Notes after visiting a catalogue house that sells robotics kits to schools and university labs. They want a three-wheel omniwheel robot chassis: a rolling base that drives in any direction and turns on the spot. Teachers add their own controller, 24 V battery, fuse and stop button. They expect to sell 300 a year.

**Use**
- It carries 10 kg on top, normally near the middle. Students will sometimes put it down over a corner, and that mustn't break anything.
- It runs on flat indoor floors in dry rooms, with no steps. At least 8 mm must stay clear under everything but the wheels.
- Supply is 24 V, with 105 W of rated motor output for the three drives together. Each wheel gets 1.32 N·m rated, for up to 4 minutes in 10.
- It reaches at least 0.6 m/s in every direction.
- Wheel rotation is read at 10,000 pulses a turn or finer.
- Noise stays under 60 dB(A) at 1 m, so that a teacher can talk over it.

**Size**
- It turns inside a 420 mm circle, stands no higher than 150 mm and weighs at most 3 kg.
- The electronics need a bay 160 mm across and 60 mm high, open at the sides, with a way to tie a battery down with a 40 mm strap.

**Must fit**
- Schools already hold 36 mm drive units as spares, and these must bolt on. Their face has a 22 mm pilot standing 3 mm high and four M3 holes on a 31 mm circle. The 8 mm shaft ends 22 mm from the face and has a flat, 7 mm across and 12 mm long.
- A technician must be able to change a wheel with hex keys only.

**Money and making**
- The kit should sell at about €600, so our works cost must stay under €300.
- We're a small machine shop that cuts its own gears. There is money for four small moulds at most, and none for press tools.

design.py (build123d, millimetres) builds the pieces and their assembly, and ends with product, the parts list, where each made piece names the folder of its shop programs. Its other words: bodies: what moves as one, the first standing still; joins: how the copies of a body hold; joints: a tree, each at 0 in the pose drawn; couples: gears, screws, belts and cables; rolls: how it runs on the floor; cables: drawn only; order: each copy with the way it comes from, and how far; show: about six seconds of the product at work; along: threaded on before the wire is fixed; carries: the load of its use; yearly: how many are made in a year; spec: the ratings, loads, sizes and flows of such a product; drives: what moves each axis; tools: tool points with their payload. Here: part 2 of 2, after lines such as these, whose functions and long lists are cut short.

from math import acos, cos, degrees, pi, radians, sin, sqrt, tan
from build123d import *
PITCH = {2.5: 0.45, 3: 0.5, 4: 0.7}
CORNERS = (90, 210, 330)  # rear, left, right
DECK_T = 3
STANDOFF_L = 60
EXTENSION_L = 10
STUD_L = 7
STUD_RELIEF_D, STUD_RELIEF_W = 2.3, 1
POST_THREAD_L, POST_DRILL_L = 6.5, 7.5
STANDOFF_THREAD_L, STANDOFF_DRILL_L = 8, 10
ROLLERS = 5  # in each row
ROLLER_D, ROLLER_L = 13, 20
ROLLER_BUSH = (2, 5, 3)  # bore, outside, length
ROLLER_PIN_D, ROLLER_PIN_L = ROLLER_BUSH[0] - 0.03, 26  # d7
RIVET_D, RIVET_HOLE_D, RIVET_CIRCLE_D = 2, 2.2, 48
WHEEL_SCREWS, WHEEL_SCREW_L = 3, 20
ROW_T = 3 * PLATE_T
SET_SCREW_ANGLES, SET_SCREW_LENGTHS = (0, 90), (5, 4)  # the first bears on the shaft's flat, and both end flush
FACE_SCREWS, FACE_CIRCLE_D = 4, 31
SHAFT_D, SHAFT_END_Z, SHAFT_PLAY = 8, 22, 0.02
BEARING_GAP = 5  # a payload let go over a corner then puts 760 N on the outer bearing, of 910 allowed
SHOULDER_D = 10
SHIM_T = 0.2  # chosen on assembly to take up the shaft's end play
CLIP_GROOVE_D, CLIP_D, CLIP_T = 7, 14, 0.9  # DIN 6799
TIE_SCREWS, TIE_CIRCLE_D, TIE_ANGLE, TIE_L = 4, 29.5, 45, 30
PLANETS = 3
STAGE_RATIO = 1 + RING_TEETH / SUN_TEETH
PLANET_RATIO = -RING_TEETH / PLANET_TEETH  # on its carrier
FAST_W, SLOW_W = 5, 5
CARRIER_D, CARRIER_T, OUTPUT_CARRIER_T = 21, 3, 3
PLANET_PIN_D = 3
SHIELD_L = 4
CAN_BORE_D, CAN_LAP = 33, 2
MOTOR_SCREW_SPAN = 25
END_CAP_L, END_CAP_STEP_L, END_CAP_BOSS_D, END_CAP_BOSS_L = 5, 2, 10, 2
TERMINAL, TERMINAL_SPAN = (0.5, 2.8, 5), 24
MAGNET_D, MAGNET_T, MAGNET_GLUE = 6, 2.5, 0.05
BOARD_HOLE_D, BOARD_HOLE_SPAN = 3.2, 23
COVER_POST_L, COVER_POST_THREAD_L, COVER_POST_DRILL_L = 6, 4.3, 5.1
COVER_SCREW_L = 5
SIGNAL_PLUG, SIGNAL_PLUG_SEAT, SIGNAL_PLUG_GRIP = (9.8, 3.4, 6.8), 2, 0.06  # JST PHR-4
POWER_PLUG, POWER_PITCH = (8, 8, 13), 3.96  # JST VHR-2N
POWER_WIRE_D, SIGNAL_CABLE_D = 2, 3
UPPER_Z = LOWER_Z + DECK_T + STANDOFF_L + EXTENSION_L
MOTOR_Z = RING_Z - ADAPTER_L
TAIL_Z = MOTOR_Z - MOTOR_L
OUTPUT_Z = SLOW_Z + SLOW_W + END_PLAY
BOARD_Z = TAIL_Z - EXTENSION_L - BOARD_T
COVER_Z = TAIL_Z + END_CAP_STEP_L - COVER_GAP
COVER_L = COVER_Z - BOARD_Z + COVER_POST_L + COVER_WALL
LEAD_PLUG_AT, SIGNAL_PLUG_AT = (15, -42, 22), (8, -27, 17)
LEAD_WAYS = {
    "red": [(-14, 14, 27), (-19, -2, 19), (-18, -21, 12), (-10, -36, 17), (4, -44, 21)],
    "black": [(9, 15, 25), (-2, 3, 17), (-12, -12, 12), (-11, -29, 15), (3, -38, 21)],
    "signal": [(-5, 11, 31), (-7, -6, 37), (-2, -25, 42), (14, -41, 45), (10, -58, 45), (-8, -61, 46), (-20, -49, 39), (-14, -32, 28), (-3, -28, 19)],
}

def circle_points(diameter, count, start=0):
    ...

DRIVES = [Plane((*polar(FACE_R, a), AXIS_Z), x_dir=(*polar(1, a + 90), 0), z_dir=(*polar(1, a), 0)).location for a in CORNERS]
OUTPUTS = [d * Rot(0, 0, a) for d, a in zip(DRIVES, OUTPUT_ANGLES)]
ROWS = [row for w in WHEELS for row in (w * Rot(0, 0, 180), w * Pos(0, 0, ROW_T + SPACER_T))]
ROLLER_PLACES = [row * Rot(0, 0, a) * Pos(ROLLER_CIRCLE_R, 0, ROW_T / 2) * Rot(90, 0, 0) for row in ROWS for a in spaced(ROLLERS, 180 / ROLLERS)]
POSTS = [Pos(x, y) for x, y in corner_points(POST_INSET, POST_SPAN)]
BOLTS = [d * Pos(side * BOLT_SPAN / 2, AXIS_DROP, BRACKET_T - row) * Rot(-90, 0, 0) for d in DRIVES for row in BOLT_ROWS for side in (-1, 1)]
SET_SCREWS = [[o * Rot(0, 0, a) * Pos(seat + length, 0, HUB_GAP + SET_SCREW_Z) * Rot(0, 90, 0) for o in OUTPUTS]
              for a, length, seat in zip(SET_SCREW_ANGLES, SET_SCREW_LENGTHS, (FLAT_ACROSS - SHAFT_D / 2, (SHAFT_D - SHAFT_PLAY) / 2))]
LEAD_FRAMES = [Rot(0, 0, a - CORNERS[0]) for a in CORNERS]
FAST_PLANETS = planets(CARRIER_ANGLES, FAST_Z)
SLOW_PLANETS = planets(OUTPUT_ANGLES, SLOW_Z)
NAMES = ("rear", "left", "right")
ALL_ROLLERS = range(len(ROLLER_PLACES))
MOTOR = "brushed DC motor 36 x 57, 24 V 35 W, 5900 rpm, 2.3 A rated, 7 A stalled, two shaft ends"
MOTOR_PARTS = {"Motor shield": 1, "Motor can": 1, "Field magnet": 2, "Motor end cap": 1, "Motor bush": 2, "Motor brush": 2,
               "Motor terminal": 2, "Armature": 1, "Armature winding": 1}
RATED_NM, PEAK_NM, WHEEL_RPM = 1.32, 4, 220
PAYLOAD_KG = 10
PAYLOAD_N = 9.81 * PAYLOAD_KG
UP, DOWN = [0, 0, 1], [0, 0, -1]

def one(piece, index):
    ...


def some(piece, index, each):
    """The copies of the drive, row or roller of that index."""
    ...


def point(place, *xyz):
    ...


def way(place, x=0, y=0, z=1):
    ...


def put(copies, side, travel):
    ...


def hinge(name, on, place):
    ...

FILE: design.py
def thread(d, start, end, male=False):
    return {"male": male, "d": d, "pitch": PITCH[d], "from": list(start), "to": list(end)}


def roller_name(r):
    return f"{NAMES[r // (2 * ROLLERS)]} roller {r % (2 * ROLLERS) + 1}"


def drive_bodies(i, name):
    rollers = 2 * ROLLERS
    on_wheel = {"Output shaft": 1, "Output bearing inner ring": 2, "Bearing spacer": 1, "Shim": 1, "E-clip": 1, "Slow planet pin": PLANETS, "Hub": 1,
                "Set screw": 1, "Short set screw": 1, "Row spacer": 1, "Wheel screw": WHEEL_SCREWS, "Wheel plate": 3, "Face plate": 1,
                "Pin plate": 2, "Rivet": rollers, "Roller pin": rollers, "Roller washer": 2 * rollers}
    return {
        f"{name} wheel": [c for piece, each in on_wheel.items() for c in some(piece, i, each)],
        f"{name} carrier": [one("Carrier", i), one("Sun gear", i), *some("Fast planet pin", i, PLANETS)],
        f"{name} rotor": [one(p, i) for p in ("Armature", "Armature winding", "Motor pinion", "Magnet holder", "Encoder magnet")],
        **{f"{name} slow planet {k + 1}": [c] for k, c in enumerate(some("Steel planet", i, PLANETS))},
        **{f"{name} fast planet {k + 1}": [c] for k, c in enumerate(some("Acetal planet", i, PLANETS))},
    }


def drive_joints(i, name):
    return [
        hinge(f"{name} wheel", "frame", DRIVES[i]),
        hinge(f"{name} carrier", "frame", DRIVES[i] * Pos(0, 0, OUTPUT_Z)),
        hinge(f"{name} rotor", "frame", DRIVES[i] * Pos(0, 0, MOTOR_Z)),
        *[hinge(f"{name} slow planet {k + 1}", f"{name} wheel", SLOW_PLANETS[i * PLANETS + k] * Pos(0, 0, SLOW_W / 2)) for k in range(PLANETS)],
        *[hinge(f"{name} fast planet {k + 1}", f"{name} carrier", FAST_PLANETS[i * PLANETS + k] * Pos(0, 0, FAST_W / 2)) for k in range(PLANETS)],
    ]


def stage_couples(i, name, stage, carrier, sun_joint, sun, planet):
    gears = some(planet, i, PLANETS)
    return [
        *[{"follows": f"{name} {stage} planet {k + 1}", "drive": f"{name} {carrier}", "ratio": PLANET_RATIO,
           "between": [gear, one("Ring gear", i)], "planet": True} for k, gear in enumerate(gears)],
        {"follows": f"{name} {sun_joint}", "drive": f"{name} {carrier}", "ratio": STAGE_RATIO, "between": [one(sun, i), gears[0]], "planet": True},
    ]


def drive_joins(i):
    return [
        [one("Output bearing outer ring", 2 * i + 1), one("Front cap", i), "press"],
        *[[c, one("Output shaft", i), "press"] for c in some("Output bearing inner ring", i, 2) + some("Slow planet pin", i, PLANETS)],
        *[[c, one("Carrier", i), "press"] for c in [one("Sun gear", i), *some("Fast planet pin", i, PLANETS)]],
        *[[one(p, i), one("Armature", i), "press"] for p in ("Motor pinion", "Magnet holder")],
        [one("E-clip", i), one("Output shaft", i), "snap"],
        [one("Encoder magnet", i), one("Magnet holder", i), "glue"],
        [one("Encoder socket", i), one("Encoder board", i), "solder"],
        [one("Signal plug", i), one("Encoder socket", i), "press"],  # a friction lock that a finger pulls out
    ]


def roller_steps(r):
    ends = [way(ROLLER_PLACES[r]), way(ROLLER_PLACES[r], z=-1)]
    return {"group": roller_name(r), "steps": [
        {"put": [one("Roller core", r)]},
        put(one("Roller tyre", r), ends[0], 25),
        *[put(one("Roller bush", 2 * r + k), side, 5) for k, side in enumerate(ends)],
        put(one("Roller pin", r), ends[0], 30),
        *[put(one("Roller washer", 2 * r + k), side, 5) for k, side in enumerate(ends)],
    ]}


def row_steps(n):
    """The pin plate holds its five rollers by itself. The three plates are then lined up on pins through their rivet holes, and riveted."""
    out, rollers = way(ROWS[n]), range(n * ROLLERS, (n + 1) * ROLLERS)
    plates = some("Wheel plate", n // 2, 3) + [one("Face plate", n // 2)]
    under, over = plates[2:] if n % 2 else plates[:2]
    return [*[roller_steps(r) for r in rollers], {"group": f"row {n + 1}", "steps": [
        {"put": [one("Pin plate", n)]},
        *[put(f"@{roller_name(r)}", out, 15) for r in rollers],
        put(under, way(ROWS[n], z=-1), 15),
        put(over, out, 15),
        put(some("Rivet", n, ROLLERS), out, 12),  # their second heads are set in place
    ]}]


def wheel_steps(i, name):
    out = way(DRIVES[i])
    return [*row_steps(2 * i), *row_steps(2 * i + 1), {"group": f"{name} wheel", "steps": [
        {"put": [one("Hub", i)]},
        put(f"@row {2 * i + 1}", out, 25),
        put(one("Row spacer", i), out, 15),
        put(f"@row {2 * i + 2}", out, 15),
        put(some("Wheel screw", i, WHEEL_SCREWS), out, 30),
    ]}, put(f"@{name} wheel", out, 25), *[put(one(piece, i), way(places[i]), 10) for piece, places in zip(("Set screw", "Short set screw"), SET_SCREWS)]]


def gearmotor_steps(i, name):
    """The gearbox is built up on its front cap, shaft down, with 2 g of grease: each planet goes on its pin in plain view, and each sun
    is turned until it drops in. The power leads are threaded through the cover before their plug is crimped on."""
    out, back = way(DRIVES[i]), way(DRIVES[i], z=-1)
    floating, fixed = ([one(f"Output bearing {ring} ring", 2 * i + k) for ring in ("outer", "inner")] for k in (0, 1))
    return [
        {"group": f"{name} board", "steps": [{"put": [one("Encoder board", i)]}, put(one("Encoder socket", i), back, 10)]},
        {"group": f"{name} motor", "steps": [
            {"put": [c for piece, each in MOTOR_PARTS.items() for c in some(piece, i, each)]},
            put(one("Motor pinion", i), out, 10),
            put(one("Magnet holder", i), back, 10),
            put(one("Encoder magnet", i), back, 10),
            put(one("Motor adapter", i), out, 20),
            put(some("Motor screw", i, 2), out, 15),
            put(some("Encoder post", i, 2), back, 15),
            put(f"@{name} board", back, 10),
            put(some("Cover post", i, 2), back, 15),
            {"put": some("Lead tie", i, 2), "in_place": "tied"},
            put(one("Encoder cover", i), back, 25),
            put(some("Cover screw", i, 2), back, 15),
        ]},
        {"group": f"{name} carrier", "steps": [
            {"put": [one("Carrier", i)]}, put(one("Sun gear", i), out, 10), put(some("Fast planet pin", i, PLANETS), back, 10)]},
        {"group": f"{name} shaft", "steps": [
            {"put": [one("Output shaft", i)]},
            put(some("Slow planet pin", i, PLANETS), back, 10),
            put(floating, out, 40),
            put(one("Bearing spacer", i), out, 35),
        ]},
        {"group": f"{name} gearmotor", "steps": [
            {"put": [one("Front cap", i)]},
            put(fixed, out, 10),
            put(f"@{name} shaft", back, 40),  # pressed in while a sleeve backs the outer bearing's inner ring
            put(one("Shim", i), out, 25),
            put(one("E-clip", i), way(OUTPUTS[i], -1, 0, 0), 25),
            put(some("Steel planet", i, PLANETS), back, 10),
            put(one("Ring gear", i), back, 15),
            put(f"@{name} carrier", back, 25),
            put(some("Acetal planet", i, PLANETS), back, 10),
            put(one("Thrust plate", i), back, 10),
            put(f"@{name} motor", back, 15),
            put(some("Tie screw", i, TIE_SCREWS), out, 40),
        ]},
        {"put": [f"@{name} gearmotor"], "path": [way(DRIVES[i], z=-SHAFT_END_Z - 1), [0, 0, -50]]},
        put(some("Face screw", i, FACE_SCREWS), out, 12),
    ]


def lead(i, d, finish, start, bends, end):
    """From its terminal straight out of the cover, then in a loose loop to its plug."""
    x, z = start
    points = [Vector(point(DRIVES[i], x, 0, z)), Vector(point(DRIVES[i], x, 0, min(z - 2, COVER_Z - COVER_L - 1))),
              *[Vector(point(LEAD_FRAMES[i], *p)) for p in (*bends, end)]]
    ways = [way(DRIVES[i], z=-1)] * 2 + [list((b - a).normalized()) for a, b in zip(points[1:], points[3:])] + [way(LEAD_FRAMES[i], 1, 0, 0)]
    return {"d": d, "finish": finish, "through": [["frame", list(p), w] for p, w in zip(points, ways)]}


def leads(i):
    x, y, z = LEAD_PLUG_AT
    return [
        *[lead(i, POWER_WIRE_D, f"{colour} plastic", (side * TERMINAL_SPAN / 2, TAIL_Z - TERMINAL[2]), LEAD_WAYS[colour], (x, y - side * POWER_PITCH / 2, z))
          for colour, side in (("red", 1), ("black", -1))],
        lead(i, SIGNAL_CABLE_D, "black plastic", (0, BOARD_Z - SIGNAL_PLUG_SEAT - SIGNAL_PLUG[2]), LEAD_WAYS["signal"], SIGNAL_PLUG_AT),
    ]


def travel(x):
    """Sideways without turning: each wheel drives the share along its rim, and its rollers coast through the rest."""
    coast = [round(degrees(-x * cos(radians(a)) / (ROLLER_D / 2))) for a in CORNERS]
    return {"roll": x, **{roller_name(r): coast[r // (2 * ROLLERS)] for r in ALL_ROLLERS}}


def made(folder, material, finish, **more):
    return {"folder": folder, "material": material, "finish": finish, **more}


def steel_part(name, grams):
    return {"bought": name, "material": "steel", "finish": "steel", "grams": grams}


def motor_part(material, finish, grams, **more):
    return {"bought": MOTOR, "material": material, "finish": finish, "grams": grams, **more}


def post(folder, length, tapped):
    return made(folder, "brass C360", "brass", threads=[
        thread(3, (0, 0, -STUD_RELIEF_W), (0, 0, -STUD_L), male=True), thread(3, (0, 0, length), (0, 0, length - tapped))])


EXTENSION = post("standoff_extension", EXTENSION_L, POST_THREAD_L)
FLANGED_BEARING = "flanged ball bearing F698ZZ C3, 8 x 19 x 6"

product = {
    "name": "Three-wheel omniwheel robot chassis MD36",
    "yearly": 300,
    "pieces": {
        "Deck": made("deck", "aluminium 5052-H32", "aluminium"),
        "Standoff": made("standoff", "brass C360", "brass", threads=[
            thread(3, (0, 0, 0), (0, 0, STANDOFF_THREAD_L)), thread(3, (0, 0, STANDOFF_L), (0, 0, STANDOFF_L - STANDOFF_THREAD_L))]),
        "Standoff extension": EXTENSION,
        "Encoder post": EXTENSION,
        "Cover post": post("cover_post", COVER_POST_L, COVER_POST_THREAD_L),
        "Bracket": made("bracket", "stainless steel 304", "stainless steel"),
        "Front cap": made("front_cap", "aluminium 6061-T6", "aluminium"),
        "Ring gear": made("ring_gear", "alloy steel 42CrMo4", "blackened steel"),
        "Motor adapter": made("motor_adapter", "aluminium 6061-T6", "aluminium"),
        "Thrust plate": made("thrust_plate", "spring steel", "steel"),
        "Output shaft": made("output_shaft", "alloy steel 42CrMo4", "steel"),
        "Carrier": made("carrier", "steel C45", "steel"),
        "Sun gear": made("sun_gear", "case-hardening steel 16MnCr5", "steel"),
        "Motor pinion": made("motor_pinion", "alloy steel 42CrMo4", "steel"),
        "Steel planet": made("steel_planet", "case-hardening steel 16MnCr5", "steel"),
        "Acetal planet": made("acetal_planet", "acetal (POM)", "white plastic"),
        "Magnet holder": made("magnet_holder", "brass C360", "brass"),
        "Encoder board": made("encoder_board", "FR4", "green plastic"),
        "Encoder cover": made("encoder_cover", "PA6-GF30", "black plastic"),
        "Hub": made("hub", "free-cutting steel 11SMnPb30", "nickel"),
        "Row spacer": made("row_spacer", "aluminium 6061-T6", "aluminium"),
        "Wheel plate": made("wheel_plate", "aluminium 5052-H32", "aluminium"),
        "Face plate": made("face_plate", "aluminium 5052-H32", "aluminium"),
        "Pin plate": made("pin_plate", "aluminium 6061-T6", "aluminium"),
        "Roller core": made("roller_core", "aluminium 6061-T6", "aluminium"),
        "Roller tyre": made("roller_tyre", "rubber NBR", "black rubber"),
        "Motor shield": motor_part("zinc", "dark grey paint", 28, threads=[
            thread(3, (x, y, 0), (x, y, -SHIELD_L - CAN_LAP)) for x, y in circle_points(MOTOR_SCREW_SPAN, 2)]),
        "Motor can": motor_part("steel", "black paint", 62),
        "Field magnet": motor_part("ferrite", "dark grey paint", 26),
        "Motor end cap": motor_part("PA6-GF30", "black plastic", 8, threads=[
            thread(3, (x, y, 0), (x, y, END_CAP_L + CAN_LAP)) for x, y in circle_points(BOARD_HOLE_SPAN, 2, 90)]),
        "Motor bush": motor_part("sintered bronze", "bronze", 1),
        "Motor brush": motor_part("carbon", "dark grey paint", 0.3),
        "Motor terminal": motor_part("brass", "brass", 0.06),
        "Armature": motor_part("steel", "steel", 55),
        "Armature winding": motor_part("copper", "copper", 35),
        "Encoder magnet": {"bought": f"MAGNET {MAGNET_D}x{MAGNET_T}"},  # the kind that is magnetised across its diameter
        "Encoder socket": {"bought": "socket JST B4B-PH-SM4-TB, 4 ways, 2 A", "material": "PA6", "finish": "white plastic", "grams": 0.4},
        "Signal plug": {"bought": "keyed plug JST PHR-4, 4 ways, 5 V 2 A", "material": "PA6", "finish": "white plastic", "grams": 0.3},
        "Power plug": {"bought": "keyed DC power connector JST VHR-2N, 2 ways, 24 V 10 A", "material": "PA6", "finish": "black plastic", "grams": 1},
        "Lead tie": {"bought": "cable tie 2.5 x 100", "material": "PA6", "finish": "black plastic", "grams": 0.1},  # passes a pull on the lead to the cover
        "Output bearing outer ring": steel_part(FLANGED_BEARING, 6.2),
        "Output bearing inner ring": steel_part(FLANGED_BEARING, 2.2),
        "Roller bush": {"bought": "oiled sintered bronze bush ISO 2795, 2 x 5 x 3", "material": "sintered bronze", "finish": "bronze", "grams": 0.32},
        "Roller washer": {"bought": "push-on thrust washer 1.9 x 5 x 0.5, graphite-filled nylon", "material": "PA6", "finish": "black plastic", "grams": 0.01},
        "Bearing spacer": steel_part(f"spacer ring {SHAFT_D} x {SHOULDER_D} x {BEARING_GAP}", 1.1),  # takes the press force past the balls
        "Shim": steel_part(f"shim washer {SHAFT_D} x {SHOULDER_D} x {SHIM_T}", 0.04),
        "E-clip": {"bought": f"DIN6799 {CLIP_GROOVE_D}"},
        "Roller pin": steel_part(f"hardened and ground pin {ROLLER_BUSH[0]} d7 x {ROLLER_PIN_L}", 0.62),
        "Slow planet pin": steel_part(f"hardened dowel pin ISO 8734, {PLANET_PIN_D} x {SLOW_W + OUTPUT_CARRIER_T}", 0.44),
        "Fast planet pin": steel_part(f"hardened dowel pin ISO 8734, {PLANET_PIN_D} x {FAST_W + CARRIER_T}", 0.44),
        "Rivet": {"bought": f"RIVET {RIVET_D}x{ROW_T}", "finish": "aluminium"},  # named and drawn as set, by its grip; the blank's shank is 9.5 long
        # Every screw without a lock nut carries a nylon locking patch (DIN 267-28), and the posts' studs take thread-locker
        "Deck screw": {"bought": "ISO7045 M3x8", "finish": "stainless steel"},
        "Face screw": {"bought": "ISO7045 M3x8", "finish": "stainless steel"},
        "Wheel screw": {"bought": f"ISO7045 M3x{WHEEL_SCREW_L}", "finish": "stainless steel"},
        "Motor screw": {"bought": "ISO7045 M3x8", "finish": "stainless steel"},
        "Cover screw": {"bought": f"ISO7045 M3x{COVER_SCREW_L}", "finish": "blackened steel"},
        "Tie screw": {"bought": f"ISO4762 M2.5x{TIE_L}"},
        "Bracket screw": {"bought": "ISO4762 M4x12", "finish": "stainless steel"},
        "Bracket nut": {"bought": "ISO10511 M4"},
        "Set screw": {"bought": f"ISO4026 M4x{SET_SCREW_LENGTHS[0]}"},
        "Short set screw": {"bought": f"ISO4026 M4x{SET_SCREW_LENGTHS[1]}"},
    },
    "bodies": {
        "frame": ["Deck-1", "Deck-2"],
        **{body: copies for i, name in enumerate(NAMES) for body, copies in drive_bodies(i, name).items()},
        **{roller_name(r): [one("Roller tyre", r), one("Roller core", r), *some("Roller bush", r, 2)] for r in ALL_ROLLERS},
    },
    "joins": [
        *[join for i in range(len(NAMES)) for join in drive_joins(i)],
        *[[one("Roller tyre", r), one("Roller core", r), "overmould"] for r in ALL_ROLLERS],
        *[[bush, one("Roller core", r), "press"] for r in ALL_ROLLERS for bush in some("Roller bush", r, 2)],
        *[[ring, one("Roller pin", r), "press"] for r in ALL_ROLLERS for ring in some("Roller washer", r, 2)],
    ],
    "joints": [
        *[joint for i, name in enumerate(NAMES) for joint in drive_joints(i, name)],
        *[hinge(roller_name(r), f"{NAMES[r // (2 * ROLLERS)]} wheel", ROLLER_PLACES[r]) for r in ALL_ROLLERS],
    ],
    "couples": [couple for i, name in enumerate(NAMES) for couple in (
        *stage_couples(i, name, "slow", "wheel", "carrier", "Sun gear", "Steel planet"),
        *stage_couples(i, name, "fast", "carrier", "rotor", "Motor pinion", "Acetal planet"))],
    # 0.057 N m at 5900 rpm through 26.85:1, at 86%, gives 1.32 N m at 220 rpm; stalled, 0.175 N m gives 4.
    # Level running with the payload takes about 0.2 N m and warms a drive by 15 K. Rated torque without a pause warms it by 90 K,
    # which the encoder's cover and posts bear; its plugs (85 C) allow that torque for 5 minutes in 10.
    "drives": [{"joint": f"{name} wheel", "by": [one("Motor can", i), one("Armature", i)], "rated": RATED_NM, "peak": PEAK_NM, "speed": 6 * WHEEL_RPM}
               for i, name in enumerate(NAMES)],
    "tools": [{"on": "Deck-2", "at": [0, 0, UPPER_Z + DECK_T], "payload_kg": PAYLOAD_KG}],
    "carries": [{"on": ["Deck-2"], "newtons": PAYLOAD_N}],
    # Omni wheels: the front two stand at 60 degrees to this heading, so they turn at half speed while their rollers coast.
    "rolls": {"along": [1, 0, 0], "wheels": [[f"{name} wheel", *some("Roller tyre", i, 2 * ROLLERS)] for i, name in enumerate(NAMES)]},
    # The kit has no controller: battery, fuse, switch, stop button and drivers are the buyer's, and the leads end in keyed plugs.
    # 24 V rail, from the buyer's battery through his fuse and stop button: 7 A rated and 21 A peak for the three motors.
    #   Each motor: one H-bridge, 10 A power plug, red and black 0.75 mm2 leads soldered to its terminals; 2.3 A rated, 7 A stalled.
    # 5 V rail, from the buyer's controller: 60 mA for the three encoders.
    #   Each encoder: one quadrature counter, four-core lead (5 V, A, B, ground) to the socket on its board; 500 pulses a motor turn.
    "cables": [cable for i in range(len(NAMES)) for cable in leads(i)],
    "order": [
        {"put": ["Deck-1"]},
        put(some("Standoff", 0, len(POSTS)), UP, 10),
        put(some("Deck screw", 0, len(POSTS)), DOWN, 12),
        put(some("Bracket", 0, len(DRIVES)), DOWN, 10),
        put(some("Bracket screw", 0, len(BOLTS)), UP, 15),
        put(some("Bracket nut", 0, len(BOLTS)), DOWN, 10),
        *[step for i, name in enumerate(NAMES) for step in gearmotor_steps(i, name)],
        *[put(one("Signal plug", i), way(d, z=-1), 8) for i, d in enumerate(DRIVES)],
        put(some("Signal plug", 1, len(DRIVES)) + some("Power plug", 0, len(DRIVES)), DOWN, 20),
        *[step for i, name in enumerate(NAMES) for step in wheel_steps(i, name)],
        put(some("Standoff extension", 0, len(POSTS)), UP, 10),
        put("Deck-2", UP, 10),
        put(some("Deck screw", 1, len(POSTS)), UP, 12),
    ],
    "show": [{"move": travel(200), "seconds": 1.5}, {"move": travel(-200), "seconds": 3}, {"move": travel(0), "seconds": 1.5}],
    "spec": {"size": [340, None, UPPER_Z + DECK_T], "grams": 2500, "volts": 24, "watts": 105,
             "loads": [{"on": "Deck-1", "newtons": PAYLOAD_N, "way": DOWN}, {"joint": "rear wheel", "newton_metres": RATED_NM}]},
}
